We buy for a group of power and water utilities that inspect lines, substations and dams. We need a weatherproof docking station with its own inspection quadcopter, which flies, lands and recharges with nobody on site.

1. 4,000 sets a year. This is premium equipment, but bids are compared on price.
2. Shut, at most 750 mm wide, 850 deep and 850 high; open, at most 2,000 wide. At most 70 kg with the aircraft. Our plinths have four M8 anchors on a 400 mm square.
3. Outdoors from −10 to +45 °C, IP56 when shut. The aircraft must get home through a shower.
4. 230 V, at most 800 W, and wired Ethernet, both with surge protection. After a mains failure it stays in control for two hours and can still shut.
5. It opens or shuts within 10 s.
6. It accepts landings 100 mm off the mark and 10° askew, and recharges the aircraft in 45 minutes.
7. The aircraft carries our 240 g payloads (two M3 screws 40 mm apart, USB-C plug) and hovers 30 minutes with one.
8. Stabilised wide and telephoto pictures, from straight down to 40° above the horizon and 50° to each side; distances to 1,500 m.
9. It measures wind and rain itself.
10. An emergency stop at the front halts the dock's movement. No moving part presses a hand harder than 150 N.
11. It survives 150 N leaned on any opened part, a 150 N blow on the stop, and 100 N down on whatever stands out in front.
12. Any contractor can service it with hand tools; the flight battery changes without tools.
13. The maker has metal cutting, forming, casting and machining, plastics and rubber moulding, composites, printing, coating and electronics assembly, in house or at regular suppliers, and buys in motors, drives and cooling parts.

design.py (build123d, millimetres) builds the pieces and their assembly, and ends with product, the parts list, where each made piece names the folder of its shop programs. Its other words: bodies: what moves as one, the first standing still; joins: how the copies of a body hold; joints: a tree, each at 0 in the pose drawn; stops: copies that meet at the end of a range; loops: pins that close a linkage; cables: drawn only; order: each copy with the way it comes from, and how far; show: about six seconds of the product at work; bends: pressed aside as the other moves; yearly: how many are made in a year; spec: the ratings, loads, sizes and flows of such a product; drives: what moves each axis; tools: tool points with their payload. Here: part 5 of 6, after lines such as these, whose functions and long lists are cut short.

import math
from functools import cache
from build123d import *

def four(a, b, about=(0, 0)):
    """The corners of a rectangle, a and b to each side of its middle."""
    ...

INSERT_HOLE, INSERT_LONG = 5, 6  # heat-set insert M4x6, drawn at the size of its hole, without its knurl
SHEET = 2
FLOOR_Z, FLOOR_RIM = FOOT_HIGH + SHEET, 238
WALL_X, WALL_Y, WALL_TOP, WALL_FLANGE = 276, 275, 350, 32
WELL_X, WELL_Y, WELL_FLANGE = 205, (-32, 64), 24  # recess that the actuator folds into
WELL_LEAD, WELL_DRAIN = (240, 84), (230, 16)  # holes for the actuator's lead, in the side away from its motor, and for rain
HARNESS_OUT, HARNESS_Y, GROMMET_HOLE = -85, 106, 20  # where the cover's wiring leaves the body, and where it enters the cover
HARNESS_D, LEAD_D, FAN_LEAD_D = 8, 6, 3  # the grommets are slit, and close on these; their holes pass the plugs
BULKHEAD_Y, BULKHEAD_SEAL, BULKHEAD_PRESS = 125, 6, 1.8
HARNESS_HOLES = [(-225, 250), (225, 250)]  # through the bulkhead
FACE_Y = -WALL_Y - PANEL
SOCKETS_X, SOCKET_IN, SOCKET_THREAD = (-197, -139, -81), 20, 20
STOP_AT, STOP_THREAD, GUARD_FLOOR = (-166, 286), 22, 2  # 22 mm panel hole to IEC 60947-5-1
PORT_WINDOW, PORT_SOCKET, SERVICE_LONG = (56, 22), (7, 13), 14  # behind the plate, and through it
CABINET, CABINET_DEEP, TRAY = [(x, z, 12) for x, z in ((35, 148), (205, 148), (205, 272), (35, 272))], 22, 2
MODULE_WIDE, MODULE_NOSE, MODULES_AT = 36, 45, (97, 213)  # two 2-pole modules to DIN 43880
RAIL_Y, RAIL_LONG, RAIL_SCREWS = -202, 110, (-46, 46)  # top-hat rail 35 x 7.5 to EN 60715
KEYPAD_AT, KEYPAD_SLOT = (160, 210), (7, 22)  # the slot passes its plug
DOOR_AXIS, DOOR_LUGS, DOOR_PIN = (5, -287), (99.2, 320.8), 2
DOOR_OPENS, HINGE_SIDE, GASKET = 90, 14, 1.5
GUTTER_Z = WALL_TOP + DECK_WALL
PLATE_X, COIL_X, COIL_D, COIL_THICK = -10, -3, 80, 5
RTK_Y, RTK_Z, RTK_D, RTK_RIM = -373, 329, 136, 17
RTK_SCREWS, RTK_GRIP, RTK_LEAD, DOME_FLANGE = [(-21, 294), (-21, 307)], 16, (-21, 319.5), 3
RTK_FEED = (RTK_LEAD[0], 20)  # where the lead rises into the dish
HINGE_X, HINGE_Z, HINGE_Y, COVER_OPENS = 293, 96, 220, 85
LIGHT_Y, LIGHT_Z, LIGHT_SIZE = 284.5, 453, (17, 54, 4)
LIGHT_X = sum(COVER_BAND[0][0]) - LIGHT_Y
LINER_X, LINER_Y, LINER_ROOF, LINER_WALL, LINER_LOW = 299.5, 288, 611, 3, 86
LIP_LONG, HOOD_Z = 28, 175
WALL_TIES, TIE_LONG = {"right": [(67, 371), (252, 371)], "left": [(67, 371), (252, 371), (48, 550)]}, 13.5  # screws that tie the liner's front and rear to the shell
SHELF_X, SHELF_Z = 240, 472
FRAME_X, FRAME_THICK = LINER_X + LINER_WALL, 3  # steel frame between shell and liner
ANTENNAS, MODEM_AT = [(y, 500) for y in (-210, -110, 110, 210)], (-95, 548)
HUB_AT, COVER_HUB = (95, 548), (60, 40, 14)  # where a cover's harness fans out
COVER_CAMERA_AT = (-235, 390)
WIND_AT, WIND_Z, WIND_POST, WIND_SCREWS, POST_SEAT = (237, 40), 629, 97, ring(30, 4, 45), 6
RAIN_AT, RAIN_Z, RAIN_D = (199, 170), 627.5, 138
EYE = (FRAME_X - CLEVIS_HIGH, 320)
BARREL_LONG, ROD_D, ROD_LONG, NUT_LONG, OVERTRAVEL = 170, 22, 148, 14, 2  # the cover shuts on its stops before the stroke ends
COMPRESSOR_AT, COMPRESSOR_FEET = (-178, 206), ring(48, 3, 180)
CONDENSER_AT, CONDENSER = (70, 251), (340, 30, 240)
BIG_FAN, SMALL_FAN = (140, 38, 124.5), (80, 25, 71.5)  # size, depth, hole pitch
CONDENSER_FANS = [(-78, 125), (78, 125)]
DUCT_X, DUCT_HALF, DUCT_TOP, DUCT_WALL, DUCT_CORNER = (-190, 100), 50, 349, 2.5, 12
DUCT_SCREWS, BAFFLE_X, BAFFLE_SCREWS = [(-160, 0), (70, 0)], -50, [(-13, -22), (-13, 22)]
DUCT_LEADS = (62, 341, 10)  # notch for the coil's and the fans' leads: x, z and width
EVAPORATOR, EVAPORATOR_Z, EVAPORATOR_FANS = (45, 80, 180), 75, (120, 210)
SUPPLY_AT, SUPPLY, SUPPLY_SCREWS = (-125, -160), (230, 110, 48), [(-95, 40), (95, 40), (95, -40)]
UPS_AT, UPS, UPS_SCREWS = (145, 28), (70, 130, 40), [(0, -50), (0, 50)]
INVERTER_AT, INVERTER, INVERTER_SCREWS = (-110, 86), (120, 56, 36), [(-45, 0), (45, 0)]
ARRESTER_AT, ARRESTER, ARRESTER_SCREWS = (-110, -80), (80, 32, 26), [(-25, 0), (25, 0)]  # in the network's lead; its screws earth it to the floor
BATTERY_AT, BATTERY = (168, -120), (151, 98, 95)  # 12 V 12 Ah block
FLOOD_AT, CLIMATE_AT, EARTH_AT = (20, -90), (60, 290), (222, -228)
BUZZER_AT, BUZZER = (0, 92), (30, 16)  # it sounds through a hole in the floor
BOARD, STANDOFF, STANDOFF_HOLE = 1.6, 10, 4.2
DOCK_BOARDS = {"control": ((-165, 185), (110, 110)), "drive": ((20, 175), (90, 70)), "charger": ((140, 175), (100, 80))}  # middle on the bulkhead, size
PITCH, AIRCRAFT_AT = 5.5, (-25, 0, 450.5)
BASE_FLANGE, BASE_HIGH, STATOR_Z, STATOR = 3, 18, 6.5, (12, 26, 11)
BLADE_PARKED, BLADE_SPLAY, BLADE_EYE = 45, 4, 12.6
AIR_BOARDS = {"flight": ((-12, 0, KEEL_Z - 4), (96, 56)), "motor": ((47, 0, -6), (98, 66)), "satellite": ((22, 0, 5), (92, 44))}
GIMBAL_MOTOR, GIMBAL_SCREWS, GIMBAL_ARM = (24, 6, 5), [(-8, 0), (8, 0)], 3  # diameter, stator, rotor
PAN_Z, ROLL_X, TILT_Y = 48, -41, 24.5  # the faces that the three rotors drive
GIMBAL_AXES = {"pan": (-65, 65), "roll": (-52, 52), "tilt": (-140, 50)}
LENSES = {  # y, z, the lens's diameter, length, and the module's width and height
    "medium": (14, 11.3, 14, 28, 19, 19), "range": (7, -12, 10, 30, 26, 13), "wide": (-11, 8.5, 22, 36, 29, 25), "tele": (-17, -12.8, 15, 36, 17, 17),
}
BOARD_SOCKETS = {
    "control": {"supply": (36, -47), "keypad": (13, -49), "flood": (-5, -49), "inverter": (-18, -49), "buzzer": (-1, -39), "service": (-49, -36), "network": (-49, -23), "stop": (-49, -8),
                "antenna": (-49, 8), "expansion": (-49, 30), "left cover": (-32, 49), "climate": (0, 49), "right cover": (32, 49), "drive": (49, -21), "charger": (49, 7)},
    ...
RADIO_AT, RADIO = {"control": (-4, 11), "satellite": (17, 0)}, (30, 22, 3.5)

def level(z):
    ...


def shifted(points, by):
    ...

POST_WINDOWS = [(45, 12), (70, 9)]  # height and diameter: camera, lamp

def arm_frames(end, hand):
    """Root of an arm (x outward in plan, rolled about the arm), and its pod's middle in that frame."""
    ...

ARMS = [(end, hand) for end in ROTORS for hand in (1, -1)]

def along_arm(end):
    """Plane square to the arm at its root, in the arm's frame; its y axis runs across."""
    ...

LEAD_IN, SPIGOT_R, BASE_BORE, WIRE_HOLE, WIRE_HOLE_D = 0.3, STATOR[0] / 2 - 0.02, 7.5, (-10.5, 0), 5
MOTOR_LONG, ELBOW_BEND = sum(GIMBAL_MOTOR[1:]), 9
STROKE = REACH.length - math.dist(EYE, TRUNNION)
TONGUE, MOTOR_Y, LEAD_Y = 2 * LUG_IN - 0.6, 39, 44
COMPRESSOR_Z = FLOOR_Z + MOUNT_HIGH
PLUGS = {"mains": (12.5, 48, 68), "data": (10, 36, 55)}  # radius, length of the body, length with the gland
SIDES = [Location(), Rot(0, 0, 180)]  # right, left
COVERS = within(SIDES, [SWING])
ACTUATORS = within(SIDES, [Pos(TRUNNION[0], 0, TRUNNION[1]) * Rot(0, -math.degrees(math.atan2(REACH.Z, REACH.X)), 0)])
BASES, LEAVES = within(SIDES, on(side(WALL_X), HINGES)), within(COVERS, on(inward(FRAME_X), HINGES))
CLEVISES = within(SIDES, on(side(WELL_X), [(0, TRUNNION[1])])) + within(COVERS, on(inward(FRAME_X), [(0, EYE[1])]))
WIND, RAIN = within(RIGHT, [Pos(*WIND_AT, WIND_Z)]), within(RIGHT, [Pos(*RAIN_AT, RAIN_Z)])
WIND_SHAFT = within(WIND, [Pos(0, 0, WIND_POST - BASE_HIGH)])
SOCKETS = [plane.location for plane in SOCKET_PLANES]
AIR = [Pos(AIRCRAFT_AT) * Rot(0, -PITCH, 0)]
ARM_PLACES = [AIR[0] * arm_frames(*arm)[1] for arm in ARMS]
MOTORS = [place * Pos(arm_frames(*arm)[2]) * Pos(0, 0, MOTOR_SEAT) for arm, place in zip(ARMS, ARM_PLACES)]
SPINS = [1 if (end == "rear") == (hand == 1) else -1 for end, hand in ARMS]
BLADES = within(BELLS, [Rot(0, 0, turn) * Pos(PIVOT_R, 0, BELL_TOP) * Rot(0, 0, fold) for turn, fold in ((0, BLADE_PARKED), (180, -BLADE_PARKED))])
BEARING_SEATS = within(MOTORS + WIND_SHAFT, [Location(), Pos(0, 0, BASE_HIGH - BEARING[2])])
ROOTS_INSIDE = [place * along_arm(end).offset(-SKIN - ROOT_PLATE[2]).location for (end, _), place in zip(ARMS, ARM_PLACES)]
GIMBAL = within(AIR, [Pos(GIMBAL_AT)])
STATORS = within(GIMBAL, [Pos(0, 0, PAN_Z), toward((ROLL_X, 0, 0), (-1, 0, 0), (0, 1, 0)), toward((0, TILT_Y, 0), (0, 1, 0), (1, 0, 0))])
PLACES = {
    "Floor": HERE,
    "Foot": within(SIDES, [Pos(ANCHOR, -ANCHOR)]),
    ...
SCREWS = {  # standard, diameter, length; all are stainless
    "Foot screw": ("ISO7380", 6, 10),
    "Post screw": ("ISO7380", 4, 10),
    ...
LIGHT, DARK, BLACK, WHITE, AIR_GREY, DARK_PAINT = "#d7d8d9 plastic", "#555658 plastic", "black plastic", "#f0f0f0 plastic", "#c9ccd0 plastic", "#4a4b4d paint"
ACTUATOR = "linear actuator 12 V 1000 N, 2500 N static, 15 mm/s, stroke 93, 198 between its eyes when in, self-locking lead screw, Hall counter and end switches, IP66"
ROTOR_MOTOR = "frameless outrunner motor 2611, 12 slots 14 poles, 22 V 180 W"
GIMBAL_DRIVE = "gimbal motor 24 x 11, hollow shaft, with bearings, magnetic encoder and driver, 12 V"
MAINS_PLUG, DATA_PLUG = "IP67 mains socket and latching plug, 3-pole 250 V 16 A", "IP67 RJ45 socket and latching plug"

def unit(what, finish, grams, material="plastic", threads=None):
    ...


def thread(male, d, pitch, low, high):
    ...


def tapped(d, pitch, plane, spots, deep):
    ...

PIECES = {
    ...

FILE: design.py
    "Backup converter": unit("DC UPS 48 V to 13.6 V 12 A, with lead-acid charger and fuse", "aluminium", 480, "aluminium", tapped(4, 0.7, level(0), UPS_SCREWS, 8)),
    "Compressor inverter": unit("compressor inverter 48 V 350 W", "aluminium", 320, "aluminium", tapped(4, 0.7, level(0), INVERTER_SCREWS, 8)),
    "Network arrester": unit("Ethernet surge arrester 10 kA, RJ45 in and out, earthed by its case", "aluminium", 110, "aluminium", tapped(4, 0.7, level(0), ARRESTER_SCREWS, 8)),
    "Backup battery": unit("lead-acid battery 12 V 12 Ah", BLACK, 3800),
    "Flood sensor": unit("flood sensor 12 V", WHITE, 15),
    "Buzzer": unit("sealed buzzer 12 V 30 mA, 95 dB, IP67", BLACK, 10),
    "Climate sensor": unit("temperature and humidity sensor 3.3 V", WHITE, 10),
    "Earth lug": unit("ring terminal M5, tinned", "zinc steel", 0.7, "copper"),
    "DIN rail": unit("top-hat rail 35 x 7.5, 110 long", "zinc steel", 36, "steel"),
    "Surge arrester": unit("surge arrester 2-pole 20 kA 275 V, with rail clip", "#b9b6ae plastic", 210),
    "Mains switch": unit("circuit breaker switch 2-pole C10 230 V, with rail clip", "#5f7ea8 plastic", 200),
    "Foot nut": {"bought": "CLINCH M6"},
    "Post nut": {"bought": "CLINCH M4"},
    **{f"{name} nut": {"bought": "CLINCH M5"} for name in ("Compressor", "Hinge base", "Hinge leaf")},
    "Earth nut": {"bought": "ISO10511 M5x0.8 A2"},
    "Guide nut": {"bought": "ISO10511 M3x0.5 A2"},
    "Lead bush": unit("nylon cable bush 5 x 3.6 x 3", BLACK, 0.03, "nylon"),
    "RTK bush": unit("nylon cable bush 5 x 3.6 x 4", BLACK, 0.04, "nylon"),
    "Insert": {"bought": f"INSERT M4x{INSERT_LONG}"},
    "Stop button": unit("emergency stop button 22 mm, mushroom 40, 3 NC 10 A, IP66", "#e0312f plastic", 60, threads=[thread(True, STOP_THREAD, 1.5, 0, -14)]),
    "Stop nut": unit("panel nut M22x1.5", BLACK, 3, threads=[thread(False, STOP_THREAD, 1.5, 0, 5)]),
    "Mains connector": unit(MAINS_PLUG, BLACK, 70, threads=[thread(True, SOCKET_THREAD, 1.5, 0, 14)]),
    "Mains latch": unit(MAINS_PLUG, "stainless steel", 3, "stainless steel"),
    "Data connector": unit(DATA_PLUG, BLACK, 40, threads=[thread(True, SOCKET_THREAD, 1.5, 0, 14)]),
    "Data latch": unit(DATA_PLUG, "stainless steel", 3, "stainless steel"),
    "Socket nut": unit("panel nut M20x1.5", BLACK, 3, threads=[thread(False, SOCKET_THREAD, 1.5, 0, 5)]),
    "Service socket": unit("IP67 USB-C panel socket with cap", LIGHT, 4),
    "Keypad": unit("membrane keypad with three keys, four indicators and USB-C, 3.3 V", DARK, 8),
    "Door pin": unit("slotted spring pin 2 x 8 to ISO 8752, stainless", "stainless steel", 0.1, "stainless spring steel 301"),
    "RTK antenna": unit("multi-band GNSS patch antenna with amplifier, 3.3 V", "#c9b98f plastic", 120),
    "Charging coil": unit("charging coil 22 uH, litz wire on ferrite, 80 x 5, 7 A 300 W, with thermistor", "copper", 130, "copper"),
    "Hinge bush": unit("polymer plain bush 8 x 10 x 21.6", "#b8ad8a plastic", 1, "acetal (POM)"),
    "Pin": unit("stainless clevis pin 8 x 37 with clip groove and tapered end", "stainless steel", 16, "stainless steel 304"),
    "Pin clip": {"bought": "DIN6799 6"},
    "Release cap": unit("rubber blanking plug 58 x 48", "#d7d8d9 rubber", 12, "rubber"),
    "Wall tie": unit("bonding stand-off M3 x 13.5, base 24 x 11", "aluminium", 2.1, "aluminium", [thread(False, 3, 0.5, 0, 8)]),
    "Actuator barrel": unit(ACTUATOR, "#2b2b2d paint", 1150, "aluminium"),
    "Actuator rod": unit(ACTUATOR, "chrome", 300, "stainless steel"),
    "Status lamp": unit("RGB LED module 12 V 0.5 W", WHITE, 2),
    "Antenna": unit("printed antenna 2.4 and 5 GHz", "#1f5a34 plastic", 3),
    "Cover hub": unit("junction module 12 V 2 W: RS-485 node, USB hub and antenna switch", BLACK, 30),
    "Modem": unit("cellular modem, USB 5 V", BLACK, 20),
    "Cover camera": unit("camera 1080p 151 degrees with lamp, 12 V", BLACK, 25),
    "Outside camera": unit("camera 1080p 151 degrees, 12 V", BLACK, 6),
    "Outside lamp": unit("white LED lamp 12 V 1 W", "clear", 2),
    "Wind magnet": unit("disc magnet 6 x 3, magnetised across its diameter", "zinc steel", 0.6, "steel"),
    "Wind sensor": unit("Hall angle sensor 5 V, on the axis", BLACK, 2),
    "Rain sensor": unit("piezo rain sensor 5 V", "brass", 8),
    "Stator": unit(ROTOR_MOTOR, "copper", 33, "steel"),
    "Bearing outer ring": {"bought": "BEARING 684"},
    "Bearing inner ring": {"bought": "BEARING 684"},
    "Shaft clip": {"bought": "DIN6799 3.2"},
    "Magnet ring": unit(ROTOR_MOTOR, "#5a5856 paint", 19, "steel"),
    "Blade washer": unit("wave spring washer 5.3 x 10 x 0.15, free height 1.1, 15 N at 0.6", "stainless steel", 0.07, "stainless spring steel 301"),
    "Processor": unit("flight and vision processor module with damped inertial unit, 5 V 6 W", BLACK, 9),
    "Belly fan": unit("fan 25 x 6, 5 V 0.5 W", BLACK, 5),
    "Receiver coil": unit("receiver coil 4.2 uH, litz wire on ferrite, 56 x 4, 13 A, loses 3 W, with thermistor", "copper", 42, "copper"),
    "Charge rectifier": unit("synchronous rectifier module with resonant capacitors and cut-out, 25.5 V 11 A, loses 1.5 W", "aluminium", 20, "aluminium"),
    "Charge socket": unit("XT30 panel socket 15 A, with flange", "#e6b422 plastic", 2),
    "Compass": unit("three-axis magnetometer module, I2C, 3.3 V", "#1f5a34 plastic", 0.6),
    "Ranger": unit("infrared 3D ranging sensor 3.3 V", BLACK, 4),
    "Vision camera": unit("fisheye camera module 3.3 V", BLACK, 3),
    "Beacon": unit("beacon LED 5 V 1 W", "clear", 2),
    "Helix antenna": unit("RTK helix antenna 3.3 V", "#c9b98f plastic", 14),
    "Link antenna": unit("printed antenna 2.4 and 5 GHz, 22 x 10", "#1f5a34 plastic", 0.5),
    "Payload socket": unit("IP67 USB-C socket with cap, low form, 12 V 1 A", AIR_GREY, 2),
    "Payload insert": {"bought": "INSERT M3x4"},
    "Cell": unit("lithium-ion pouch cell 3.69 V 6768 mAh", "aluminium", 93),
    "Pack protection": unit("6S protection module 40 A with balancing, SMBus gauge, thermistor and heater", "#1f5a34 plastic", 22),
    "Pack plug": unit("keyed blind-mate battery plug, two blades of 40 A and three signal pins", BLACK, 3),
    "Pack socket": unit("keyed blind-mate battery socket, two floating contacts of 40 A and three for signals", BLACK, 5),
    "Damper": unit("silicone gimbal damper", "black rubber", 0.5, "silicone"),
    "Gimbal stator": unit(GIMBAL_DRIVE, DARK_PAINT, 11, "aluminium", tapped(1.6, 0.35, level(MOTOR_LONG), GIMBAL_SCREWS, -3.5)),
    "Gimbal rotor": unit(GIMBAL_DRIVE, DARK_PAINT, 8, "aluminium", tapped(1.6, 0.35, level(0), GIMBAL_SCREWS, 3.5)),
    "Wide camera": unit("camera module 4/3 inch 20 MP, wide, 12 V", BLACK, 42),
    "Tele camera": unit("camera module 1/1.5 inch 48 MP, telephoto, 12 V", BLACK, 22),
    "Medium camera": unit("camera module 1/1.3 inch 48 MP, medium, 12 V", BLACK, 14),
    "Range camera": unit("laser rangefinder module 1800 m, 12 V", BLACK, 10),
    **{name: {"bought": f"{kind} {'M' * (kind != 'TAPPING')}{d}x{long} A2"} for name, (kind, d, long) in SCREWS.items()},
}


# ================================================================ The product: what moves
def copies(*names, share=(0, 1)):
    """All copies of these pieces, or the k-th of n equal shares of each."""
    k, n = share
    return [f"{name}-{i + 1}" for name in names for i in range(len(PLACES[name]) * k // n, len(PLACES[name]) * (k + 1) // n)]


def some(name, first, count=1):
    return [f"{name}-{first + i}" for i in range(count)]


def place_of(copy):
    name, number = copy.rsplit("-", 1)
    return PLACES[name][int(number) - 1]


def spot(frame, point=(0, 0, 0)):
    return [round(v, 4) for v in (frame * Pos(point)).position]


def heading(frame, way=(0, 0, 1)):
    return [round(v, 6) for v in ((frame * Pos(way)).position - frame.position).normalized()]


def joint(name, kind, on, moves, frame, way=(0, 0, 1), at=(0, 0, 0), **more):
    return {"name": name, "type": kind, "on": on, "moves": moves, "at": spot(frame, at), "axis": heading(frame, way), **more}


HANDS = ["right", "left"]
ROTOR_NAMES = [f"{end} {'left' if hand > 0 else 'right'} rotor" for end, hand in ARMS]
BLADE_NAMES = [f"{rotor.removesuffix('rotor')}blade {k}" for rotor in ROTOR_NAMES for k in (1, 2)]
BLADE_COPIES = [f"{'CCW' if spin > 0 else 'CW'} blade-{2 * SPINS[:k].count(spin) + n}" for k, spin in enumerate(SPINS) for n in (1, 2)]
ARM_COPIES, LEG_COPIES = copies("Front arm", "Rear arm"), copies("Front leg", "Rear leg")
LENS_COPIES = copies(*(f"{name.capitalize()} camera" for name in LENSES))
CLIMB, BLADE_STOP = 350, 100.6
AIRBORNE = {"flight": CLIMB}


def ties(name, k):
    right, left = (2 * len(spots) for spots in WALL_TIES.values())
    return some(name, 1 + k * right, left if k else right)


def cover_body(k):
    shared = copies("Hinge leaf", "Hinge leaf screw", "Hinge leaf nut", "Hinge bush", "Clevis screw", "Release cap", "Cover frame", "Liner screw", "Status light", "Status lamp", "Service lid", "Lid screw", "Cable hood", "Cover hub", "Guide nut", "Edge seal", "Nose seal", share=(k, 2))
    return shared + ties("Wall tie", k) + ties("Tie screw", k) + some("Clevis", 3 + k) + some("Pin", 7 + k) + some("Pin clip", 7 + k) + some("Antenna", 1 + 4 * k, 4)


def spindle(k):
    return copies("Shaft", "Shaft clip", "Bearing inner ring", share=(k, 5))


BODIES = {
    "dock": [],
    "right cover": cover_body(0) + copies("Right shell", "Right liner", "Right guide", "Right guide screw", "Cover camera", "Wind plinth", "Wind hoop", "Wind post", "Wind screw", "Outside camera", "Outside lamp", "Wind sensor", "Rain plinth", "Rain sensor", "Rain disc", "Rain screw") + some("Insert", 3, 4) + some("Bearing outer ring", 9, 2),
    "left cover": cover_body(1) + copies("Left shell", "Left liner", "Left guide", "Left guide screw", "Liner patch", "Modem", "Seam seal"),
    **{f"{hand} {part}": some(f"Actuator {part}", k + 1) for k, hand in enumerate(HANDS) for part in ("barrel", "rod")},
    "wind cups": spindle(4) + copies("Wind magnet", "Wind hub", "Wind cup"),
    "door": copies("Door"),
    **{f"door screw {n}": some("Door screw", n) for n in (1, 2)},
    "aircraft": ARM_COPIES + LEG_COPIES + some("Bearing outer ring", 1, 8) + some("Gimbal stator", 1) + some("Lead bush", 1) + some("Radio", 2) + copies(
        "Top shell", "Mid frame", "Belly", "Shell screw", "Leg screw", "Belly screw", "Root plate", "Arm screw", "Motor base", "Motor screw", "Motor pod", "Pod screw", "Stator",
        "Link antenna", "Payload socket", "Payload insert", "Flight board", "Motor board", "Satellite board", "Air board screw",
        "Processor", "Heat sink", "Belly fan", "Receiver coil", "Charge rectifier", "Charge socket", "Compass", "Ranger", "Vision camera", "Beacon", "Helix antenna", "Pack case", "Pack lid", "Cell", "Pack protection", "Pack plug", "Pack socket", "Pack latch", "Damper", "Damper plate", "Pan screw"),
    **{name: spindle(k) + copies("Magnet ring", "Bell cap", "Hub", "Hub screw", "Blade washer", share=(k, 4)) for k, name in enumerate(ROTOR_NAMES)},
    **{name: [copy] for name, copy in zip(BLADE_NAMES, BLADE_COPIES)},
    "pan": ["Pan arm-1", "Gimbal rotor-1", "Gimbal stator-2"] + some("Rotor screw", 1, 2) + some("Stator screw", 1, 2) + some("Lead bush", 2, 2),
    "roll": ["Roll arm-1", "Gimbal rotor-2", "Gimbal stator-3"] + some("Rotor screw", 3, 2) + some("Stator screw", 3, 2) + some("Lead bush", 4, 2),
    "tilt": ["Camera housing-1", "Camera lid-1", "Gimbal rotor-3", "Lead bush-6"] + some("Rotor screw", 5, 2) + LENS_COPIES,
}

JOINTS = [
    *[j for k, (hand, frame, barrel) in enumerate(zip(HANDS, SIDES, ACTUATORS)) for j in (
        joint(f"{hand} cover", "hinge", "dock", f"{hand} cover", frame, (0, -1, 0), (HINGE_X, 0, HINGE_Z), range=[0, COVER_OPENS]),
        joint(f"{hand} trunnion", "hinge", "dock", f"{hand} barrel", barrel, (0, -1, 0)),
        joint(f"{hand} actuator", "slide", f"{hand} barrel", f"{hand} rod", barrel, (1, 0, 0), (BARREL_LONG, 0, 0), range=[-STROKE, 0], holds_by=[f"Actuator barrel-{k + 1}", f"Actuator rod-{k + 1}"]))],
    joint("wind cups", "hinge", "right cover", "wind cups", WIND_SHAFT[0], holds_by="load"),
    *[joint(f"door screw {k + 1}", "screw", "dock", f"door screw {k + 1}", place, pitch=0.7, range=[0, 360 * 11], comes_out=True) for k, place in enumerate(PLACES["Door screw"])],
    joint("door", "hinge", "dock", "door", Pos(*DOOR_AXIS, 210), (0, 0, -1), range=[0, DOOR_OPENS], holds_by="hand", after={f"door screw {n}": 360 * 11 for n in (1, 2)}),
    joint("flight", "slide", "dock", "aircraft", Pos(AIRCRAFT_AT), range=[0, CLIMB], loose=True),  # it only stands in the trough, and flies freely
    *[joint(name, "hinge", "aircraft", name, motor, (0, 0, spin)) for name, motor, spin in zip(ROTOR_NAMES, MOTORS, SPINS)],
    # A blade's angle counts from parked toward straight out.
    *[joint(name, "hinge", ROTOR_NAMES[k // 2], name, BLADES[k], (0, 0, 1 if k % 2 else -1), range=[BLADE_PARKED - BLADE_STOP, BLADE_PARKED + BLADE_STOP], holds_by=[f"Blade washer-{k + 1}", BLADE_COPIES[k]]) for k, name in enumerate(BLADE_NAMES)],
    joint("pan", "hinge", "aircraft", "pan", GIMBAL[0], (0, 0, 1), (0, 0, PAN_Z), range=GIMBAL_AXES["pan"], after=AIRBORNE),
    joint("roll", "hinge", "pan", "roll", GIMBAL[0], (1, 0, 0), (ROLL_X, 0, 0), range=GIMBAL_AXES["roll"], after=AIRBORNE),
    joint("tilt", "hinge", "roll", "tilt", GIMBAL[0], (0, -1, 0), (0, TILT_Y, 0), range=GIMBAL_AXES["tilt"], after=AIRBORNE),
]

# Open, a cover stands on its hinges' heels; shut, on two ribs against the deck. The drive board stops the actuator at either by its current.
STOPS = [stop for k, hand in enumerate(HANDS) for stop in (
    {"joint": f"{hand} cover", "at": 0, "between": [f"Hinge leaf-{2 * k + 2}", f"Hinge base-{2 * k + 1}"]},
    {"joint": f"{hand} cover", "at": COVER_OPENS, "between": [f"{hand.capitalize()} liner-1", "Deck-1"]})]
GIMBAL_STOPS = {"pan": ["Pan arm-1", "Mid frame-1"], "roll": ["Roll arm-1", "Pan arm-1"], "tilt": ["Camera housing-1", "Roll arm-1"]}
STOPS += [{"joint": name, "at": end, "between": pair} for name, pair in GIMBAL_STOPS.items() for end in GIMBAL_AXES[name]]
BENDS = [["Seam seal-1", "Right liner-1"], ["Door gasket-1", "Door-1"]]  # the door's rim wipes over the foam beside its hinge

LOOPS = [{"between": [f"{hand} rod", f"{hand} cover"], "at": spot(cover, (EYE[0], 0, EYE[1])), "axis": [0, 1, 0]} for hand, cover in zip(HANDS, COVERS)]

DRIVES = [
    # The drive board's 3.6 A limit is the actuators' peak. The controller's own limit follows the cover's weight; over the last third of the way shut it stops them at 1.5 A, until the seam is too narrow for a finger (4 mm); then they press the seals with all of it.
    *[{"joint": f"{hand} actuator", "by": [f"Actuator barrel-{k + 1}", f"Actuator rod-{k + 1}"], "rated": 1000, "peak": 1000, "speed": 15} for k, hand in enumerate(HANDS)],
    *[{"joint": name, "by": [f"Stator-{k + 1}", f"Magnet ring-{k + 1}"], "rated": 0.15, "peak": 0.22, "speed": 6300 * 6} for k, name in enumerate(ROTOR_NAMES)],
    *[{"joint": name, "by": [f"Gimbal stator-{k + 1}", f"Gimbal rotor-{k + 1}"], "rated": 0.03, "peak": 0.06, "speed": 100} for k, name in enumerate(GIMBAL_AXES)],
]


def rotors(turns):
    return {name: 360 * turns for name in ROTOR_NAMES}


SHOW = [
    {"move": {**{name: BLADE_PARKED for name in BLADE_NAMES}, "wind cups": 240}, "seconds": 0.4},
    {"move": {**rotors(4), **AIRBORNE, "wind cups": 720}, "seconds": 1, "steady": True},
    {"move": {**rotors(7), "pan": 50, "roll": 20, "tilt": -90, "wind cups": 1080}, "seconds": 0.7, "steady": True},
    {"move": {**rotors(10), "pan": -50, "roll": -20, "tilt": 30, "wind cups": 1440}, "seconds": 0.7, "steady": True},
    {"move": {**rotors(12), "pan": 0, "roll": 0, "tilt": 0, "wind cups": 1680}, "seconds": 0.5, "steady": True},
    {"move": {**rotors(15), "flight": 0, "wind cups": 2160}, "seconds": 1, "steady": True},
    {"move": {name: 0 for name in BLADE_NAMES}, "seconds": 0.3},
    {"move": {"left actuator": -STROKE, "right actuator": -STROKE}, "seconds": 1.4},
    {"move": {"left actuator": 0, "right actuator": 0}, "seconds": 1.4},
]


# ================================================================ The product: joins that aren't screwed
def joined(how, pieces, hosts):
    """Each piece to its host; a host that is named once takes an equal share of them."""
    return [[piece, hosts[k * len(hosts) // len(pieces)], how] for k, piece in enumerate(pieces)]


SHELLS, LINERS = copies("Right shell", "Left shell"), copies("Right liner", "Left liner")
CELLS, FEET = copies("Cell"), ["Left foot-1", "Foot-1", "Foot-2", "Left foot-2"]

JOINS = [
    *joined("snap", copies("Grommet", "Lead grommet", "Twin grommet"), copies("Side wall", "Well", "Bulkhead", "Bulkhead")),
    *joined("snap", copies("Compressor mount"), ["Compressor-1"]),
    *joined("press", copies("Standoff"), ["Bulkhead-1"]),  # self-clinching, as these nuts
    *joined("press", copies("Compressor nut"), ["Floor-1"]),
    *joined("press", copies("Foot nut"), 2 * FEET),
    *joined("press", copies("Post nut"), ["Panel post-1"]),
    *joined("press", copies("Hinge base nut"), copies("Side wall")),
    *joined("press", copies("Hinge leaf nut"), copies("Cover frame")),
    *joined("glue", copies("Lead bush"), ["Damper plate-1", *2 * ["Pan arm-1"], *2 * ["Roll arm-1"], "Camera housing-1"]),
    *joined("glue", copies("RTK bush"), ["RTK base-1"]),
    *joined("glue", copies("Drain pipe", "Flood sensor", "Buzzer", "Climate sensor", "Keypad", "Door gasket", "RTK antenna"), copies("Duct", "Floor", "Floor", "Bulkhead", "Cabinet", "Front panel", "RTK base")),
    *joined("glue", copies("Well seal", "Corner seal"), 2 * ["Well-1"] + 2 * ["Well-2"] + 2 * copies("Side wall")),
    *joined("snap", copies("Blanking plug"), copies("Side wall")),
    *joined("glue", copies("Bulkhead seal", "Pipe seal", "Duct gasket", "Shroud", "Suction lagging", "Port gasket", "Service socket"), copies("Bulkhead", "Bulkhead seal", "Duct", "Rear panel", "Suction pipe", "Front panel", "Port plate")),
    # The refrigerant pipes are brazed with a torch, not soft-soldered
    *joined("solder", copies("Discharge pipe", "Discharge pipe", "Liquid pipe", "Liquid pipe", "Suction pipe", "Suction pipe"), copies("Compressor", "Condenser", "Condenser", "Evaporator", "Evaporator", "Compressor")),
    *joined("snap", copies("Surge arrester", "Mains switch"), ["DIN rail-1"]),
    *joined("press", some("Insert", 1, 2) + copies("Door pin"), ["Front panel-1"]),  # all inserts are knurled and set hot
    *joined("glue", copies("Side seal", "Pad gasket"), ["Deck-1"]),
    *joined("glue", copies("Seal plug"), copies("Side seal")),
    *joined("glue", copies("Charging coil", "Marker", "Antenna window") + ["Antenna-9"], ["Pad-1"]),
    *joined("glue", copies("Brow seal", "Rear brow seal"), copies("Brow")),
    *joined("press", copies("Hinge bush"), copies("Hinge leaf")),
    *joined("clamp", copies("Pin clip"), copies("Pin")),
    *joined("press", copies("Bearing inner ring"), copies("Shaft")),  # a light push fit, which the shaft's clip secures
    *joined("glue", copies("Status light"), SHELLS),
    *joined("snap", copies("Release cap"), SHELLS),
    *[[tie, shell, "glue"] for k, shell in enumerate(SHELLS) for tie in ties("Wall tie", k)],
    *joined("glue", copies("Status lamp"), copies("Status light")),
    *joined("glue", some("Antenna", 1, 8), LINERS),
    *joined("glue", copies("Cable hood", "Cover hub"), 2 * LINERS),
    *joined("glue", copies("Edge seal", "Nose seal"), 2 * LINERS),
    *joined("glue", copies("Modem", "Seam seal", "Liner patch"), ["Left liner-1"]),
    *joined("glue", copies("Cover camera", "Wind plinth", "Rain plinth", "Rain sensor"), copies("Right liner", "Right shell", "Right shell", "Rain disc")),
    *joined("press", some("Insert", 3, 4), ["Wind plinth-1"]),
    *joined("glue", copies("Outside camera", "Outside lamp", "Wind sensor"), ["Wind post-1"]),
    *joined("press", some("Bearing outer ring", 1, 8), copies("Motor base")),  # with retaining compound, as the next
    *joined("press", copies("Bell cap"), some("Shaft", 1, 4)),
    *joined("glue", some("Bearing outer ring", 9, 2), ["Wind post-1"]),
    *joined("glue", copies("Wind hub", "Wind magnet"), ["Shaft-5"]),
    *joined("glue", copies("Wind cup"), ["Wind hub-1"]),
    *joined("press", copies("Payload insert"), ["Top shell-1"]),
    *joined("glue", copies("Stator", "Magnet ring"), copies("Motor base", "Bell cap")),
    *joined("solder", copies("Processor", "Computer", "Radio"), copies("Flight board", "Control board", "Control board", "Satellite board")),
    *joined("glue", copies("Heat sink", "Charge rectifier"), copies("Processor", "Charge rectifier", "Receiver coil")),  # with an adhesive that conducts heat
    *joined("glue", copies("Belly fan", "Receiver coil", "Ranger") + some("Vision camera", 5, 2), ["Belly-1"]),
    *joined("glue", copies("Beacon", "Helix antenna", "Compass", "Link antenna", "Payload socket") + some("Vision camera", 1, 4), ["Top shell-1"]),
    *joined("glue", CELLS, ["Pack case-1"] + CELLS[:-1]),
    *joined("glue", copies("Pack protection", "Pack plug"), ["Pack case-1"]),
    *joined("glue", copies("Pack socket", "Charge socket"), ["Mid frame-1"]),
    *joined("weld", copies("Pack lid", "Pack latch"), copies("Pack case", "Pack lid")),  # ultrasonically
    ["Pack latch-1", "Top shell-1", "snap"],
    *[link for host in ("Mid frame-1", "Damper plate-1") for link in joined("snap", copies("Damper"), [host])],
    *joined("glue", ["Camera lid-1"] + LENS_COPIES, ["Camera housing-1"]),
]


# ================================================================ The product: order of assembly
UP, DOWN, AHEAD, BEHIND, ALONG, BACK = (0, 0, 1), (0, 0, -1), (0, -1, 0), (0, 1, 0), (1, 0, 0), (-1, 0, 0)


def put(what, way=UP, travel=40):
    """Steps that bring copies in along a way in their own frame, one step for each direction."""
    ways = {}
    for copy in copies(what) if isinstance(what, str) else what:
        ways.setdefault(tuple(heading(place_of(copy), way)), []).append(copy)
    return [{"put": same, "from": list(way), "travel": travel} for way, same in ways.items()]


def each(*names, way=UP, travel=40, share=(0, 1)):
    return [step for name in names for step in put(copies(name, share=share), way, travel)]


def first(copy):
    return [{"put": [copy]}]


def group(name, steps, frame=Location(), way=UP, travel=400):
    """Builds something aside, then brings it in."""
    return [{"group": name, "steps": steps}, {"put": ["@" + name], "from": heading(frame, way), "travel": travel}]


def bearing(n, way):
    return [{"put": [f"Bearing outer ring-{n}", f"Bearing inner ring-{n}"], "from": heading(BEARING_SEATS[n - 1], way), "travel": 110}]


def pinned(n):
    return put(some("Pin", n), UP, 45) + put(some("Pin clip", n), BACK, 14)


def wall_steps(k):
    """The actuator is pinned to its clevis on the bench, and goes into the well with it."""
    half = {"share": (k, 2)}
    wall = first(f"Side wall-{k + 1}") + each("Hinge base nut", travel=15, **half) + group(f"{HANDS[k]} well", first(f"Well-{k + 1}") + put([f"Lead grommet-{k + 1}"], UP, 110), SIDES[k], BACK, 80) + each("Well screw", "Hinge base", "Hinge base screw", **half)
    wall += each("Well seal", way=BACK, travel=90, **half) + each("Blanking plug", **half)
    actuator = first(f"Clevis-{k + 1}") + [{"put": [f"Actuator barrel-{k + 1}", f"Actuator rod-{k + 1}"], "from": heading(CLEVISES[k]), "travel": 40}] + pinned(3 * k + 3)
    wall += put([f"Grommet-{k + 1}"]) + group(f"{HANDS[k]} actuator", actuator, CLEVISES[k], UP, 110)
    return wall + each("Thrust plate", way=DOWN, **half) + each("Trunnion screw", **half)


def front_steps():
    plugs = [{"put": [plug, latch], "path": [[16 * v for v in heading(place_of(plug), DOWN)], [0, -60, 0]]} for plug, latch in zip(copies("Mains connector", "Data connector"), copies("Mains latch", "Data latch"))]
    return [
        *first("Front panel-1"), *put(some("Insert", 1, 2)), *each("Stop guard", "Stop button", "Stop nut", "Port gasket", "Port plate", "Port screw", "Service socket", travel=90), *plugs, *put("Socket nut"),
        *put("Cabinet", AHEAD), *each("Cabinet screw", "Keypad", "Door gasket"), *put("Door", AHEAD), *put(some("Door pin", 1), DOWN), *put(some("Door pin", 2)), *put("Door screw"),
    ]


def cover_steps(k):
    half, hand, cover = {"share": (k, 2)}, HANDS[k], COVERS[k]
    frame = first(f"Cover frame-{k + 1}") + each("Hinge leaf nut", **half) + put(some("Clevis", 3 + k)) + each("Clevis screw", **half)
    for n in (2 * k + 1, 2 * k + 2):
        frame += group(f"hinge leaf {n}", first(f"Hinge leaf-{n}") + put(some("Hinge bush", n)), LEAVES[n - 1], UP, 40)
    liner = first(LINERS[k]) + put(some("Antenna", 1 + 4 * k, 4), UP, 90) + each(f"{hand.capitalize()} guide", f"{hand.capitalize()} guide screw") + each("Guide nut", "Service lid", "Lid screw", "Cable hood", **half) + each("Cover hub", travel=90, **half)
    liner += put("Modem", UP, 90) + put("Liner patch") + put("Seam seal", BACK) if k else put("Cover camera")
    liner += [{"put": copies(name, **half), "from": heading(cover, way), "travel": 20} for name, way in (("Edge seal", DOWN), ("Nose seal", BACK))]
    lights = [step for n in (2 * k + 1, 2 * k + 2) for step in put(some("Status light", n), BACK) + put(some("Status lamp", n), UP, 20)]
    shell = first(SHELLS[k]) + lights + put(ties("Wall tie", k), DOWN) + each("Release cap", **half)
    return shell + group(f"{hand} frame", frame + each("Hinge leaf screw", **half), cover, BACK) + group(f"{hand} liner", liner, cover, BACK) + each("Liner screw", **half) + put(ties("Tie screw", k))


def gauge_steps():
    head = first("Wind hub-1") + put(some("Shaft", 5), DOWN)
    post = first("Wind post-1") + bearing(9, DOWN) + bearing(10, UP) + group("wind head", head, WIND[0], UP, 40) + put(some("Shaft clip", 5), BACK, 6) + each("Wind magnet", "Wind sensor", way=DOWN, travel=100) + each("Outside camera", "Outside lamp")
    rain = first("Rain disc-1") + put("Rain sensor", DOWN)
    under_hoop = {"put": ["@wind gauge"], "path": [[1.5 * v for v in heading(WIND[0], UP)], [130 * v for v in heading(WIND[0], ALONG)]]}
    return each("Wind plinth", "Rain plinth") + put(some("Insert", 3, 4)) + put("Wind hoop") + [{"group": "wind gauge", "steps": post}, under_hoop] + group("rain gauge", rain, RAIN[0], UP, 40) + each("Wind screw", "Rain screw", travel=130) + put("Wind cup", ALONG)


def arm_steps(k):
    quarter = {"share": (k, 4)}
    bell = first(f"Bell cap-{k + 1}") + put(some("Shaft", k + 1)) + each("Magnet ring", way=DOWN, **quarter)
    motor = first(f"Motor base-{k + 1}") + bearing(2 * k + 1, DOWN) + bearing(2 * k + 2, UP) + each("Stator", **quarter) + group(f"bell {k + 1}", bell, MOTORS[k], UP, 40) + put(some("Shaft clip", k + 1), BACK, 20)
    return first(ARM_COPIES[k]) + group(f"motor {k + 1}", motor, MOTORS[k], UP, 40) + each("Motor screw", **quarter) + each("Motor pod", way=DOWN, **quarter) + each("Pod screw", **quarter)


def gimbal_motor(n, way):
    return [{"put": [f"Gimbal stator-{n}", f"Gimbal rotor-{n}"], "from": heading(STATORS[n - 1], way), "travel": 40}]


def gimbal_steps():
    roll = first("Roll arm-1") + put(some("Lead bush", 4, 2), UP, 10) + gimbal_motor(2, UP) + put(some("Rotor screw", 3, 2))
    return first("Pan arm-1") + put(some("Lead bush", 2, 2), UP, 10) + gimbal_motor(1, UP) + put(some("Rotor screw", 1, 2)) + group("roll arm", roll, GIMBAL[0], DOWN, 70) + put(some("Stator screw", 1, 2))


def camera_steps():
    modules = [{"put": [copy], "path": [[6.5 * v for v in heading(place_of(copy), DOWN)], [0, -70, 0]]} for copy in LENS_COPIES]
    return first("Camera housing-1") + put(some("Lead bush", 6), DOWN) + gimbal_motor(3, UP) + put(some("Rotor screw", 5, 2), UP, 60) + modules + put("Camera lid")


def aircraft_steps():
    """The motors' wires are soldered in the open top shell; all that goes from there to the mid frame is plugged. The belly's leads are plugged from below, before it is screwed on."""
    air = AIR[0]
    board = first("Flight board-1") + put("Processor", DOWN) + put(some("Heat sink", 1), DOWN)
    belly = first("Belly-1") + each("Belly fan", "Receiver coil", "Charge rectifier", "Ranger") + put(some("Heat sink", 2), DOWN) + put(some("Vision camera", 5, 2))
    top = first("Top shell-1") + each("Payload insert", "Payload socket", "Beacon", "Helix antenna", "Compass") + put(some("Vision camera", 1, 4)) + put("Link antenna", UP, 10)
    for k, (end, _) in enumerate(ARMS):
        backing = {"put": some("Root plate", k + 1), "path": [[1.5 * v for v in heading(ROOTS_INSIDE[k], DOWN)], [40 * v for v in heading(ROOTS_INSIDE[k], ALONG)]]}
        top += group(f"arm {k + 1}", arm_steps(k), ARM_PLACES[k] * along_arm(end).location, UP, 40) + [backing] + each("Arm screw", travel=11, share=(k, 4))
    top += group("satellite board", first("Satellite board-1") + put(some("Radio", 2)), air, DOWN, 40) + each("Air board screw", share=(2, 3)) + put("Motor board", DOWN) + each("Air board screw", share=(1, 3))
    return [
        *first("Mid frame-1"), *group("flight board", board, air, DOWN, 50), *each("Air board screw", share=(0, 3)),
        *put("Charge socket", DOWN), *each("Pack socket", "Damper", "Damper plate"), *put(some("Lead bush", 1)), *group("gimbal", gimbal_steps(), air, DOWN, 80), *put("Pan screw"),
        *group("top shell", top, air, UP, 60), *put("Shell screw"), *group("camera", camera_steps(), air, ALONG, 70), *put(some("Stator screw", 3, 2)),
        *group("belly", belly, air, DOWN, 40), *put("Belly screw"), *put(LEG_COPIES, DOWN), *put("Leg screw", UP, 50),
        *put(BLADE_COPIES), *each("Blade washer", "Hub", "Hub screw"),
    ]


def pack_steps():
    """The flight battery slides into the tail of the landed aircraft."""
    pack = first("Pack case-1") + [step for cell in CELLS for step in put([cell], UP, 50)] + each("Pack protection", "Pack plug", "Pack lid", "Pack latch", travel=50)
    return [{"group": "flight battery", "steps": pack}, {"put": ["@flight battery"], "path": [[260 * v for v in heading(AIR[0], BACK)], [0, 0, 250]]}]


def cooler_steps():
    """Brazed on a jig with nothing plastic near, then evacuated and charged through the compressor's valve; only then it gets its lagging, fans and rubbers."""
    circuit = first("Compressor-1") + put("Discharge pipe") + put("Condenser", DOWN) + put("Liquid pipe") + put("Evaporator", DOWN) + put("Suction pipe")
    fans = put("Baffle", ALONG) + each("Evaporator fan", "Evaporator fan screw", "Condenser fan", "Condenser fan screw", travel=50)
    return circuit + [{"put": copies("Suction lagging"), "in_place": "wound"}] + fans + put("Compressor mount", DOWN) + put("Mount sleeve")


def frame_steps():
    bulkhead = first("Bulkhead-1") + put(["Lead grommet-3", "Twin grommet-1"]) + put("Standoff", DOWN) + put("Control board") + put(["Radio-1", "Computer-1"]) + each("Drive board", "Charger board", "Board screw", "Climate sensor", "Bulkhead seal")
    rail = first("Rail bracket-1") + each("DIN rail", "Rail screw") + put("Surge arrester", BACK, 80) + put("Mains switch", ALONG, 80)
    feet = [step for k, foot in enumerate(FEET) for step in group(f"foot {k + 1}", first(foot) + put([f"Foot nut-{k + 1}", f"Foot nut-{k + 5}"], UP, 70), way=DOWN, travel=40)]
    return [
        *first("Floor-1"), *each("Compressor nut", "Earth screw", "Earth lug", "Earth nut"), *feet, *group("post", first("Panel post-1") + put("Post nut")), *put(some("Post screw", 1, 2)),
        *each("Foot screw", "Power supply", "Backup converter", "Compressor inverter", "Network arrester", "Case screw", "Flood sensor", "Buzzer", travel=70),
        *each("Duct", "Drain pipe", travel=350), *put(some("Duct screw", 1, 2), UP, 300), *each("Backup battery", "Battery strap", "Strap screw", travel=120),
        *group("switchgear", rail), *put("Bracket screw"), *group("bulkhead", bulkhead), *put("Bulkhead foot screw"),
        *group("cooler", cooler_steps()), *each("Compressor screw", "Condenser screw"), *put(some("Duct screw", 3, 2), UP, 300), *put("Pipe seal", BEHIND, 120), *put("Duct gasket"),
        *[step for k, hand in enumerate(HANDS) for step in group(f"{hand} wall", wall_steps(k), SIDES[k], ALONG, 120)], *each("Wall screw", "Bulkhead screw"),
        *[{"put": copies("Corner seal", share=(k, 2)), "from": [0, 1, way], "travel": 15} for k, way in enumerate((1, 0))],
    ]


def closing_steps():
    """The box is shut only when the leads of covers and actuators are plugged in."""
    rtk = first("RTK base-1") + put(some("RTK bush", 1), DOWN) + put(some("RTK bush", 2)) + each("RTK antenna", "RTK dome", "Dome screw")
    pad = first("Pad-1") + put("Charging coil", DOWN) + put(["Antenna-9"], UP, 8) + each("Marker", "Antenna window")
    plugs = copies("Seal plug")
    return [
        *group("front", front_steps(), way=AHEAD, travel=120), *put("Front screw"), *group("rear", first("Rear panel-1") + put("Shroud"), way=BEHIND, travel=60), *put("Rear screw"),
        *each("Deck", "Deck screw", "Pad gasket", travel=130), *put(some("Post screw", 3)),
        *group("RTK module", rtk, way=AHEAD, travel=60), *put("RTK screw", UP, 160), *put("Side seal", BEHIND), *put(plugs[::2], DOWN, 15), *put(plugs[1::2], UP, 15),
        *group("pad", pad, travel=130), *put("Pad screw", UP, 130), *each("Brow", "Brow screw", "Brow seal", "Rear brow seal"),
    ]


def hanging_steps(k):
    cover = cover_steps(k) + (gauge_steps() if k == 0 else [])
    return group(f"{HANDS[k]} cover", cover, SIDES[k], ALONG, 100) + pinned(3 * k + 1) + pinned(3 * k + 2) + pinned(7 + k)


ORDER = frame_steps() + hanging_steps(0) + hanging_steps(1) + closing_steps() + group("aircraft", aircraft_steps(), travel=200) + pack_steps()


# ================================================================ The product: electrics
# Dock, 230 V 4 A: mains socket, mains switch (C10), surge arrester, power supply. The earth wires go to their own screw in the floor.
# Dock, 48 V 15 A at most, from the power supply: compressor inverter (7 A, to the compressor), backup converter (1.5 A; 3 A while the covers move), and charger board
#   (7 A: a full bridge gives the coil up to 43 V from 110 kHz upward, 300 W; behind a fuse of their own, two switches give the four fans 0.8 A).
#   The charger board reports its input current, the coil's voltage and the coil's thermistor, and shuts the bridge off by itself at 9 A or 260 V peak.
#   The controller sets the frequency by these and by the pack's gauge, which the aircraft sends by radio; power that doesn't reach the pack means metal on the pad.
#   It eases the charger whenever inverter, converter and charger board would draw more than 15 A together.
# Dock, 13.6 V 12 A, from the backup converter or its 12 Ah battery: control board (2.5 A), and through two contacts of the stop button
#   the drive board, whose two DRV8870 bridges give the actuators 3.6 A at most and report their currents. These two contacts cut the actuators.
#   The third has a lead of its own to the controller, which sees a press or a broken lead within 2 ms; the logic stays on, and has the aircraft
#   stop its rotors if it stands, or hold off if it flies.
#   The actuators' Hall counters and end switches share their leads; their screws lock themselves, and need no brake.
# Control board: its controller has the links to drive board, charger board and inverter, the keys, buzzer, flood and climate sensors and the RS-485 bus;
#   its computer has the network, the RTK receiver and five USB ports: radio, service socket, keypad, and each cover's hub.
#   The network's lead passes a 10 kA surge arrester, which is earthed to the floor, between its socket and the board.
#   The expansion socket has a supply of its own, 12 V limited to 0.5 A, and an RS-485 bus of its own from the computer; that supply and both buses have surge diodes.
#   The radio has a coaxial lead to the pad's antenna and one into each cover's harness, whose hub serves lamps, antennas, cameras, wind and rain gauges and modem.
#   Each harness, with that lead inside its sleeve, and each lead to a camera, is drawn as one cable with its power, data and coaxial cores
#   The heating wires of the covers' seam and the wind gauge are left out
# Aircraft, 22 V 37 A, from the pack through its 40 A module and plug: motor board (four sensorless A89301 controllers, each with six 60 V FETs and a shunt,
#   limited to 12 A). Each controller reports its speed and its faults.
#   The receiver coil charges the pack at 11 A, through its rectifier and the keel's socket. It lies 7.6 from the dock's coil, so that they couple by 0.5 or more;
#   coil and rectifier lose 4.5 W, to a heat sink in the belly fan's air. The flight board reads the coil's thermistor, and has the dock ease off above 70 C.
#   The motor board feeds the flight board, which measures the pack's voltage and reads its gauge. That gives 5 V 3 A (processor, fan, ranger,
#   two lower cameras, and the satellite board with four cameras, beacon, compass, helix antenna and the radio with its four antennas),
#   and 12 V 2 A for the payload socket and the gimbal lead (three motors with their own drivers and encoders, three cameras and the rangefinder).
def run(body, *points, frame=Location()):
    """Points of a cable on one body; a point of six numbers has its direction too."""
    return [(body, Vector(spot(frame, p[:3])), Vector(heading(frame, p[3:])) if p[3:] else None) for p in points]


def cable(d, *runs, finish="black rubber"):
    stops = [stop for part in runs for stop in part]
    legs = [(b[1] - a[1]).normalized() for a, b in zip(stops, stops[1:])]
    ways = [a + b for a, b in zip(legs[:1] + legs, legs + legs[-1:])]
    return {"d": d, "finish": finish, "through": [[body, [round(v, 2) for v in point], [round(v, 3) for v in (way or mean).normalized()]] for (body, point, way), mean in zip(stops, ways)]}


def lead(d, *points, finish="black rubber"):
    return cable(d, run("dock", *points), finish=finish)


def air_lead(d, *points, finish="black rubber"):
    return cable(d, run("aircraft", *points, frame=AIR[0]), finish=finish)


RED, EARTH = "#b3261e plastic", "#8fae2b plastic"
BOARD_Y = BULKHEAD_Y + SHEET - STANDOFF - BOARD


def dock_socket(board, name, way=AHEAD):
    (x, z), = shifted([BOARD_SOCKETS[board][name]], DOCK_BOARDS[board][0])
    return x, BOARD_Y, z, *way


def air_socket(board, name, way=UP, under=False):
    (x, y, z), (a, b) = AIR_BOARDS[board][0], BOARD_SOCKETS[board][name]
    flipped = -1 if board == "flight" else 1
    return x + a, y + flipped * b, z + flipped * BOARD * (not under), *way


def radio_port(n, k):
    """The k-th antenna port of the dock's radio (0) or the aircraft's (1)."""
    return spot(PLACES["Radio"][n], (*four(RADIO[0] / 2 - 3, RADIO[1] / 2 - 3)[k], RADIO[2]))


def past_duct(z):
    """Through the gap between the duct and the left well, from rear to front."""
    return [(DUCT_X[0] - 5.5, y, z, *AHEAD) for y in (DUCT_HALF - 5, -DUCT_HALF - 18)]

def site_lead(k, d, kind):
    """Hangs from its plug, and runs off under the dock."""
    x, y, z = spot(SOCKETS[k], (0, 0, -PLUGS[kind][2]))
    return lead(d, (x, y, z, *DOWN), (x + 14, FACE_Y - 3, 108), (x + 38, FACE_Y - 9, 74), (x + 70, FACE_Y - 8, 53), (x + 86, FACE_Y + 18, 44), (x + 90, -150, 41), (x + 110, 120, d / 2, *BEHIND))


def power_leads():
    inlet, y = spot(SOCKETS[0], (0, 0, 14)), RAIL_Y - 28
    arrester, switch, low, high = MODULES_AT[0] - MODULE_WIDE / 2, MODULES_AT[0] + MODULE_WIDE / 2, MODULES_AT[1] - 42, MODULES_AT[1] + 42
    supply, converter, battery, inverter = SUPPLY_AT[0] + SUPPLY[0] / 2, FLOOR_Z + UPS[2], FLOOR_Z + BATTERY[2], FLOOR_Z + INVERTER[2]
    stop, grommet = (STOP_AT[0], FACE_Y - GUARD_FLOOR + 52, STOP_AT[1]), HARNESS_HOLES[0]
    return [
        lead(8, (*inlet, *UP), (-188, -246, 250), (-135, -222, 256), (60, y + 5, 285), (switch - 8, y, 284), (switch, y, high, *DOWN)),
        lead(5, (switch, y, low, *DOWN), (MODULES_AT[0] + 3, y, low - 18), (arrester + 6, y, low, *UP)),
        lead(8, (arrester - 6, y, low, *DOWN), (48, y + 2, 125), (20, -195, 92), (supply, -180, 85, *BACK)),
        lead(3, (inlet[0] - 6, *inlet[1:], *UP), (-195, -238, 240), (-130, -215, 238), (15, -220, 150), (35, -245, 100), (190, -243, 76), (EARTH_AT[0] - 5, EARTH_AT[1], FLOOR_Z + 1.6, *ALONG), finish=EARTH),
        lead(3, (arrester, y - 12, low, *DOWN), (105, -244, 125), (205, -250, 85), (EARTH_AT[0], EARTH_AT[1] - 5, FLOOR_Z + 1.6, *BEHIND), finish=EARTH),
        lead(6, (supply, -120, 85, *ALONG), (50, -108, 105), (107, -62, 128), (120, -28, 126), (128, -12, converter, *DOWN)),
        lead(6, (supply, -135, 85, *ALONG), (55, -120, 125), (109, -60, 165), (135, 40, 152), (165, 80, 144), dock_socket("charger", "supply", BEHIND)),
        lead(6, (-195, SUPPLY_AT[1] + SUPPLY[1] / 2, 76, *BEHIND), (-194, 50, 76, *BEHIND), (-189, 78, 78), (INVERTER_AT[0] - INVERTER[0] / 2, INVERTER_AT[1], 80, *ALONG)),
        lead(LEAD_D, (-160, 74, inverter, *UP), (-225, 78, 135), (-240, 88, 225), (grommet[0], BULKHEAD_Y - 10, grommet[1], *BEHIND), (grommet[0], BULKHEAD_Y + 12, grommet[1], *BEHIND), (-197, 190, 252), (COMPRESSOR_AT[0] - 12, COMPRESSOR_AT[1], COMPRESSOR_Z + 150, *DOWN)),
        *[lead(4, (x, -8, converter, *UP), (x, -22, battery + 5), (end, -48, battery + 22), (end, -62, battery, *DOWN), finish=finish) for x, end, finish in ((148, 140, RED), (172, 194, "black rubber"))],
        lead(5, (128, 72, converter, *UP), (100, 72, 122), (-100, 72, 122), (-127, 86, 135), dock_socket("control", "supply", BEHIND)),
        lead(5, (136, -28, converter, *UP), (126, -34, 190), (105, -80, 255), (-120, -170, 284), (stop[0] + 4, *stop[1:], *AHEAD), finish=RED),
        lead(5, dock_socket("drive", "supply"), (0, 82, 240), (-160, 78, 266), *past_duct(270), (-174, -190, 284), (stop[0] - 4, *stop[1:], *AHEAD), finish=RED),
    ]


def cooling_leads():
    (x, z), (notch, over, _), fan_top = HARNESS_HOLES[1], DUCT_LEADS, FLOOR_Z + CONDENSER_FANS[0][1] + BIG_FAN[0] / 2
    coil = (COIL_X + COIL_D / 2, 0, GUTTER_Z - COIL_THICK / 2, *BACK)
    leads = [lead(4, dock_socket("charger", "coil"), (160, 86, 235), (notch + 30, 82, over - 6), *((notch - 3, DUCT_HALF + y, over + 4, *AHEAD) for y in (8, -14)), coil)]
    leads.append(lead(2, dock_socket("charger", "heat"), (125, 92, 235), (notch + 20, 86, over - 22), *((notch - 3, DUCT_HALF + y, over - 2, *AHEAD) for y in (8, -14)), (coil[0], -4, *coil[2:])))
    for k, (at, _) in enumerate(shifted(CONDENSER_FANS, CONDENSER_AT)):
        way = [(x + (k - 0.5) * (FAN_LEAD_D + 1), BULKHEAD_Y + y, z, *BEHIND) for y in (-10, 12)]
        leads.append(lead(FAN_LEAD_D, dock_socket("charger", f"fan {k + 1}"), (140, 90, 236), (205, 92, z), *way, (at + 72, 180, 280), (at + 55, 210, fan_top + 18), (at + 50, 216, fan_top, *DOWN)))
    for k, middle in enumerate(EVAPORATOR_FANS):
        way = [(notch + 3, DUCT_HALF + y, over - 2 + 5 * k, *AHEAD) for y in (8, -14)]
        leads.append(lead(FAN_LEAD_D, dock_socket("charger", f"fan {k + 3}"), (92 + 6 * k, 88, 170), (notch + 16 + 6 * k, 76, 310), *way, (notch - 14 + 5 * k, 26, 305), (8 + 5 * k, 28, middle + 50), (BAFFLE_X + SHEET + SMALL_FAN[1], 28, middle + 35, *BACK)))
    return leads


def data_leads():
    """From the control board to the two RJ45 sockets; the network's goes by way of its arrester."""
    def from_board(name, high):
        return dock_socket("control", name), (-210, 82, high - 20), *past_duct(high)

    def to_socket(k):
        return (SOCKETS_X[k] - 12, -195, 242), (SOCKETS_X[k], -246, 244), (*spot(SOCKETS[k], (0, 0, 14)), *DOWN)

    (x, y), half, z, bend = ARRESTER_AT, ARRESTER[0] / 2, FLOOR_Z + ARRESTER[2] / 2, 30
    return [
        lead(5, *from_board("network", 198), (-190, -100, 165), (x - half - bend, y, z + bend, *DOWN), (x - half, y, z, *ALONG)),
        lead(5, (x + half, y, z, *ALONG), (x + half + bend, y, z + bend, *UP), (-120, -135, 190), *to_socket(1)),
        lead(5, *from_board("expansion", 214), *to_socket(2)),
    ]


def signal_leads():
    (x, z), feed, window = RTK_LEAD, RTK_Y + RTK_FEED[1], spot(PLACES["Antenna"][-1], (0, 0, 1))
    return data_leads() + [
        lead(3, dock_socket("control", "stop"), (-214, 84, 200), (-204, 66, 270), *past_duct(288), (-178, -185, 294), (STOP_AT[0], FACE_Y - GUARD_FLOOR + 52, STOP_AT[1] + 6, *AHEAD)),
        lead(5, dock_socket("control", "drive"), (-95, 90, 167), (-40, 90, 175), dock_socket("drive", "link", BEHIND)),
        lead(4, dock_socket("control", "charger"), (-90, 82, 205), (70, 80, 190), dock_socket("charger", "link", BEHIND)),
        lead(3, dock_socket("control", "inverter"), (-172, 96, 126), (-145, 90, FLOOR_Z + INVERTER[2], *DOWN)),
        lead(3, dock_socket("control", "flood"), (-150, 66, 114), (85, 60, 110), (107, 25, 108), (106, -45, 100), (70, -86, 72), (FLOOD_AT[0] + 15, FLOOD_AT[1], FLOOR_Z + 5, *BACK)),
        lead(3, dock_socket("control", "buzzer"), (-150, 96, 142), (-30, 94, 108), (*BUZZER_AT, FLOOR_Z + BUZZER[1], *DOWN)),
        lead(4, dock_socket("control", "keypad"), (-128, 64, 158), (90, 62, 172), (128, 0, 200), (166, -195, KEYPAD_AT[1]), *((KEYPAD_AT[0], FACE_Y + CABINET_DEEP + y, KEYPAD_AT[1], *AHEAD) for y in (14, 0))),
        lead(3, dock_socket("control", "climate"), (-140, 92, 246), (10, 104, 284), (CLIMATE_AT[0] - 15, BULKHEAD_Y - 5, CLIMATE_AT[1], *ALONG)),
        lead(3, dock_socket("control", "antenna"), (-210, 84, 215), *past_duct(236), (-50, -205, 312), (x, -WALL_Y + 14, z, *AHEAD), (x, feed + 10, z, *AHEAD), (x, feed, RTK_Z, *UP), (x, feed, RTK_Z + 3, *UP)),
        lead(4, dock_socket("control", "service"), (-208, 78, 190), (-202, 68, 238), *past_duct(253), (-130, -200, 280), (*spot(PLACES["Service socket"][0], (0, 0, -SERVICE_LONG)), *AHEAD)),
        lead(3, (*radio_port(0, 0), *AHEAD), (-176, 78, 240), *past_duct(310), (-150, -130, 362), (-22, -200, 420), window),
    ]


def cover_leads(k):
    """The harness leaves the side wall and runs along the hinge's axis, where it only twists; it rises between liner and shell, and fans out at the hub."""
    def on_cover(*points):
        return run(f"{HANDS[k]} cover", *points, frame=COVERS[k])

    def branch(port, *points):
        return cable(2.5, on_cover((SHELF_X + COVER_HUB[2], HUB_AT[0] + port[0], HUB_AT[1] + port[1], *ALONG), *points))

    inside = [(-208, 92, 194), (-228, 100, 150)] if k else [(-112, 74, 250), (120, 70, 255), (175, 20, 250), (196, -58, 222), (232, -84, 165)]
    through = run("dock", (WALL_X - 36, HARNESS_OUT - 3, HINGE_Z + 22), (WALL_X - 12, HARNESS_OUT - 1, HINGE_Z, *ALONG), (WALL_X, HARNESS_OUT, HINGE_Z, 4, 1, 0), (HINGE_X, HARNESS_OUT + 30, HINGE_Z, *BEHIND), frame=SIDES[k])
    rising = on_cover((HINGE_X, HARNESS_Y - 30, HINGE_Z, *BEHIND), (LINER_X - 5.5, HARNESS_Y, HINGE_Z + 30, *UP), (LINER_X - 5.5, HARNESS_Y, HOOD_Z - 12, *UP), (FRAME_X - 1.2, HARNESS_Y, HOOD_Z + 22, 1, 0, 1))
    rising += on_cover((311, HARNESS_Y, 250, *UP), (311, HARNESS_Y, 470, *UP), (292, HARNESS_Y, 526), (SHELF_X + COVER_HUB[2], HARNESS_Y, HUB_AT[1] - 8, *BACK))
    leads = [cable(HARNESS_D, run("dock", dock_socket("control", f"{HANDS[k]} cover"), *inside), through, rising), cable(2, run("dock", (*radio_port(0, 3 - k), *AHEAD), *inside), through, rising)]
    leads += [branch((y / 9, -15), (SHELF_X + 24, (3 * y + HUB_AT[0]) / 4, z + 14), (SHELF_X + 1, y, z, *BACK)) for y, z in ANTENNAS]
    leads += [branch((s * 25, 0), (280, s * 150, 535), (290, s * 245, 512), (LIGHT_X - 8, s * (LIGHT_Y - 4), LIGHT_Z + 36), (LIGHT_X - 5.6, s * (LIGHT_Y - 0.7), LIGHT_Z + 20, *DOWN)) for s in (-1, 1)]
    if k:
        return leads + [branch((-20, 10), (SHELF_X + 28, 0, 562), (SHELF_X + 10, *MODEM_AT, *BACK))]
    for offset, end in ((2.6, (0, 0, WIND_POST - BASE_HIGH - 9, *UP)), (-2.6, (-9.5, 0, POST_WINDOWS[0][0], *BACK)), (0, (-12, 0, POST_WINDOWS[1][0], *BACK))):
        x, y = WIND_AT[0] + 2 * (not offset), WIND_AT[1] + offset
        rise = [(x, y, WIND_Z - 20, *UP), (x, y, WIND_Z + 20, *UP)] + [(WIND_AT[0] - 9, WIND_AT[1] + 7, WIND_Z + 58)] * (not offset)
        leads.append(branch((offset - 22, 15), (264, 55, 580), (246, y, 596), *rise, (WIND_AT[0] + end[0], WIND_AT[1], WIND_Z + end[2], *end[3:])))
    return leads + [
        branch((20, 15), (260, 140, 585), (232, 165, 601), (208, RAIN_AT[1], 603), (*RAIN_AT, RAIN_Z - 11, *UP), (*RAIN_AT, RAIN_Z, *UP)),
        branch((25, -8), (292, 200, 512), (309, -COVER_CAMERA_AT[0], 470), (310, -COVER_CAMERA_AT[0], COVER_CAMERA_AT[1] + 12), (LINER_X, -COVER_CAMERA_AT[0], COVER_CAMERA_AT[1], *BACK)),
    ]


def actuator_lead(k):
    """It crosses the well in a loose bow under the trunnion, which only opens and closes as the actuator swings."""
    (x, z), wall, bend = WELL_LEAD, WELL_Y[0], 26
    inside = [(-40, 66, 136), (-160, 64, 124), (-210, 62, 140)] if k else [(110, 78, 138), (165, 48, 118), (188, 10, 135), (191, -30, 174), (212, -57, 184), (237, -62, 156)]
    through = run("dock", (x, wall - 4 - bend, z + bend, *DOWN), (x, wall - 4, z, *BEHIND), (x, wall + 2, z, *BEHIND), (218, 24, 100, -1, 5, 5), frame=SIDES[k])
    return cable(LEAD_D, run("dock", dock_socket("drive", HANDS[k]), *inside), through, run(f"{HANDS[k]} barrel", (22, LEAD_Y, 0, *ALONG), frame=ACTUATORS[k]))


def phase_lead(k):
    """Three wires of 0.75 mm2, from the motor board round the shoulder's post, and up the arm."""
    end, hand = ARMS[k]
    square, _, pod = arm_frames(end, hand)
    way, inner = ([(67, hand * 24, 1)], hand) if end == "front" else ([(21, hand * 27, 1), (2, hand * 35, -1), (-25, hand * 32, -2)], -hand)
    shoulder_way = run("aircraft", (-30, 9 * inner, -2), (-15, 7.5 * inner, -3), (-7.5, 3.5 * inner, -2.5), frame=AIR[0] * square)
    bore = run("aircraft", (0, 0, -2, *UP), (0, 0, pod.length - 34, *UP), frame=ARM_PLACES[k] * along_arm(end).location)
    motor = run("aircraft", (*WIRE_HOLE, -1, *UP), (*WIRE_HOLE, STATOR_Z - 1.8, *UP), frame=MOTORS[k])
    return cable(4.5, run("aircraft", air_socket("motor", f"phases {k + 1}"), *way, frame=AIR[0]), shoulder_way, bore, motor)
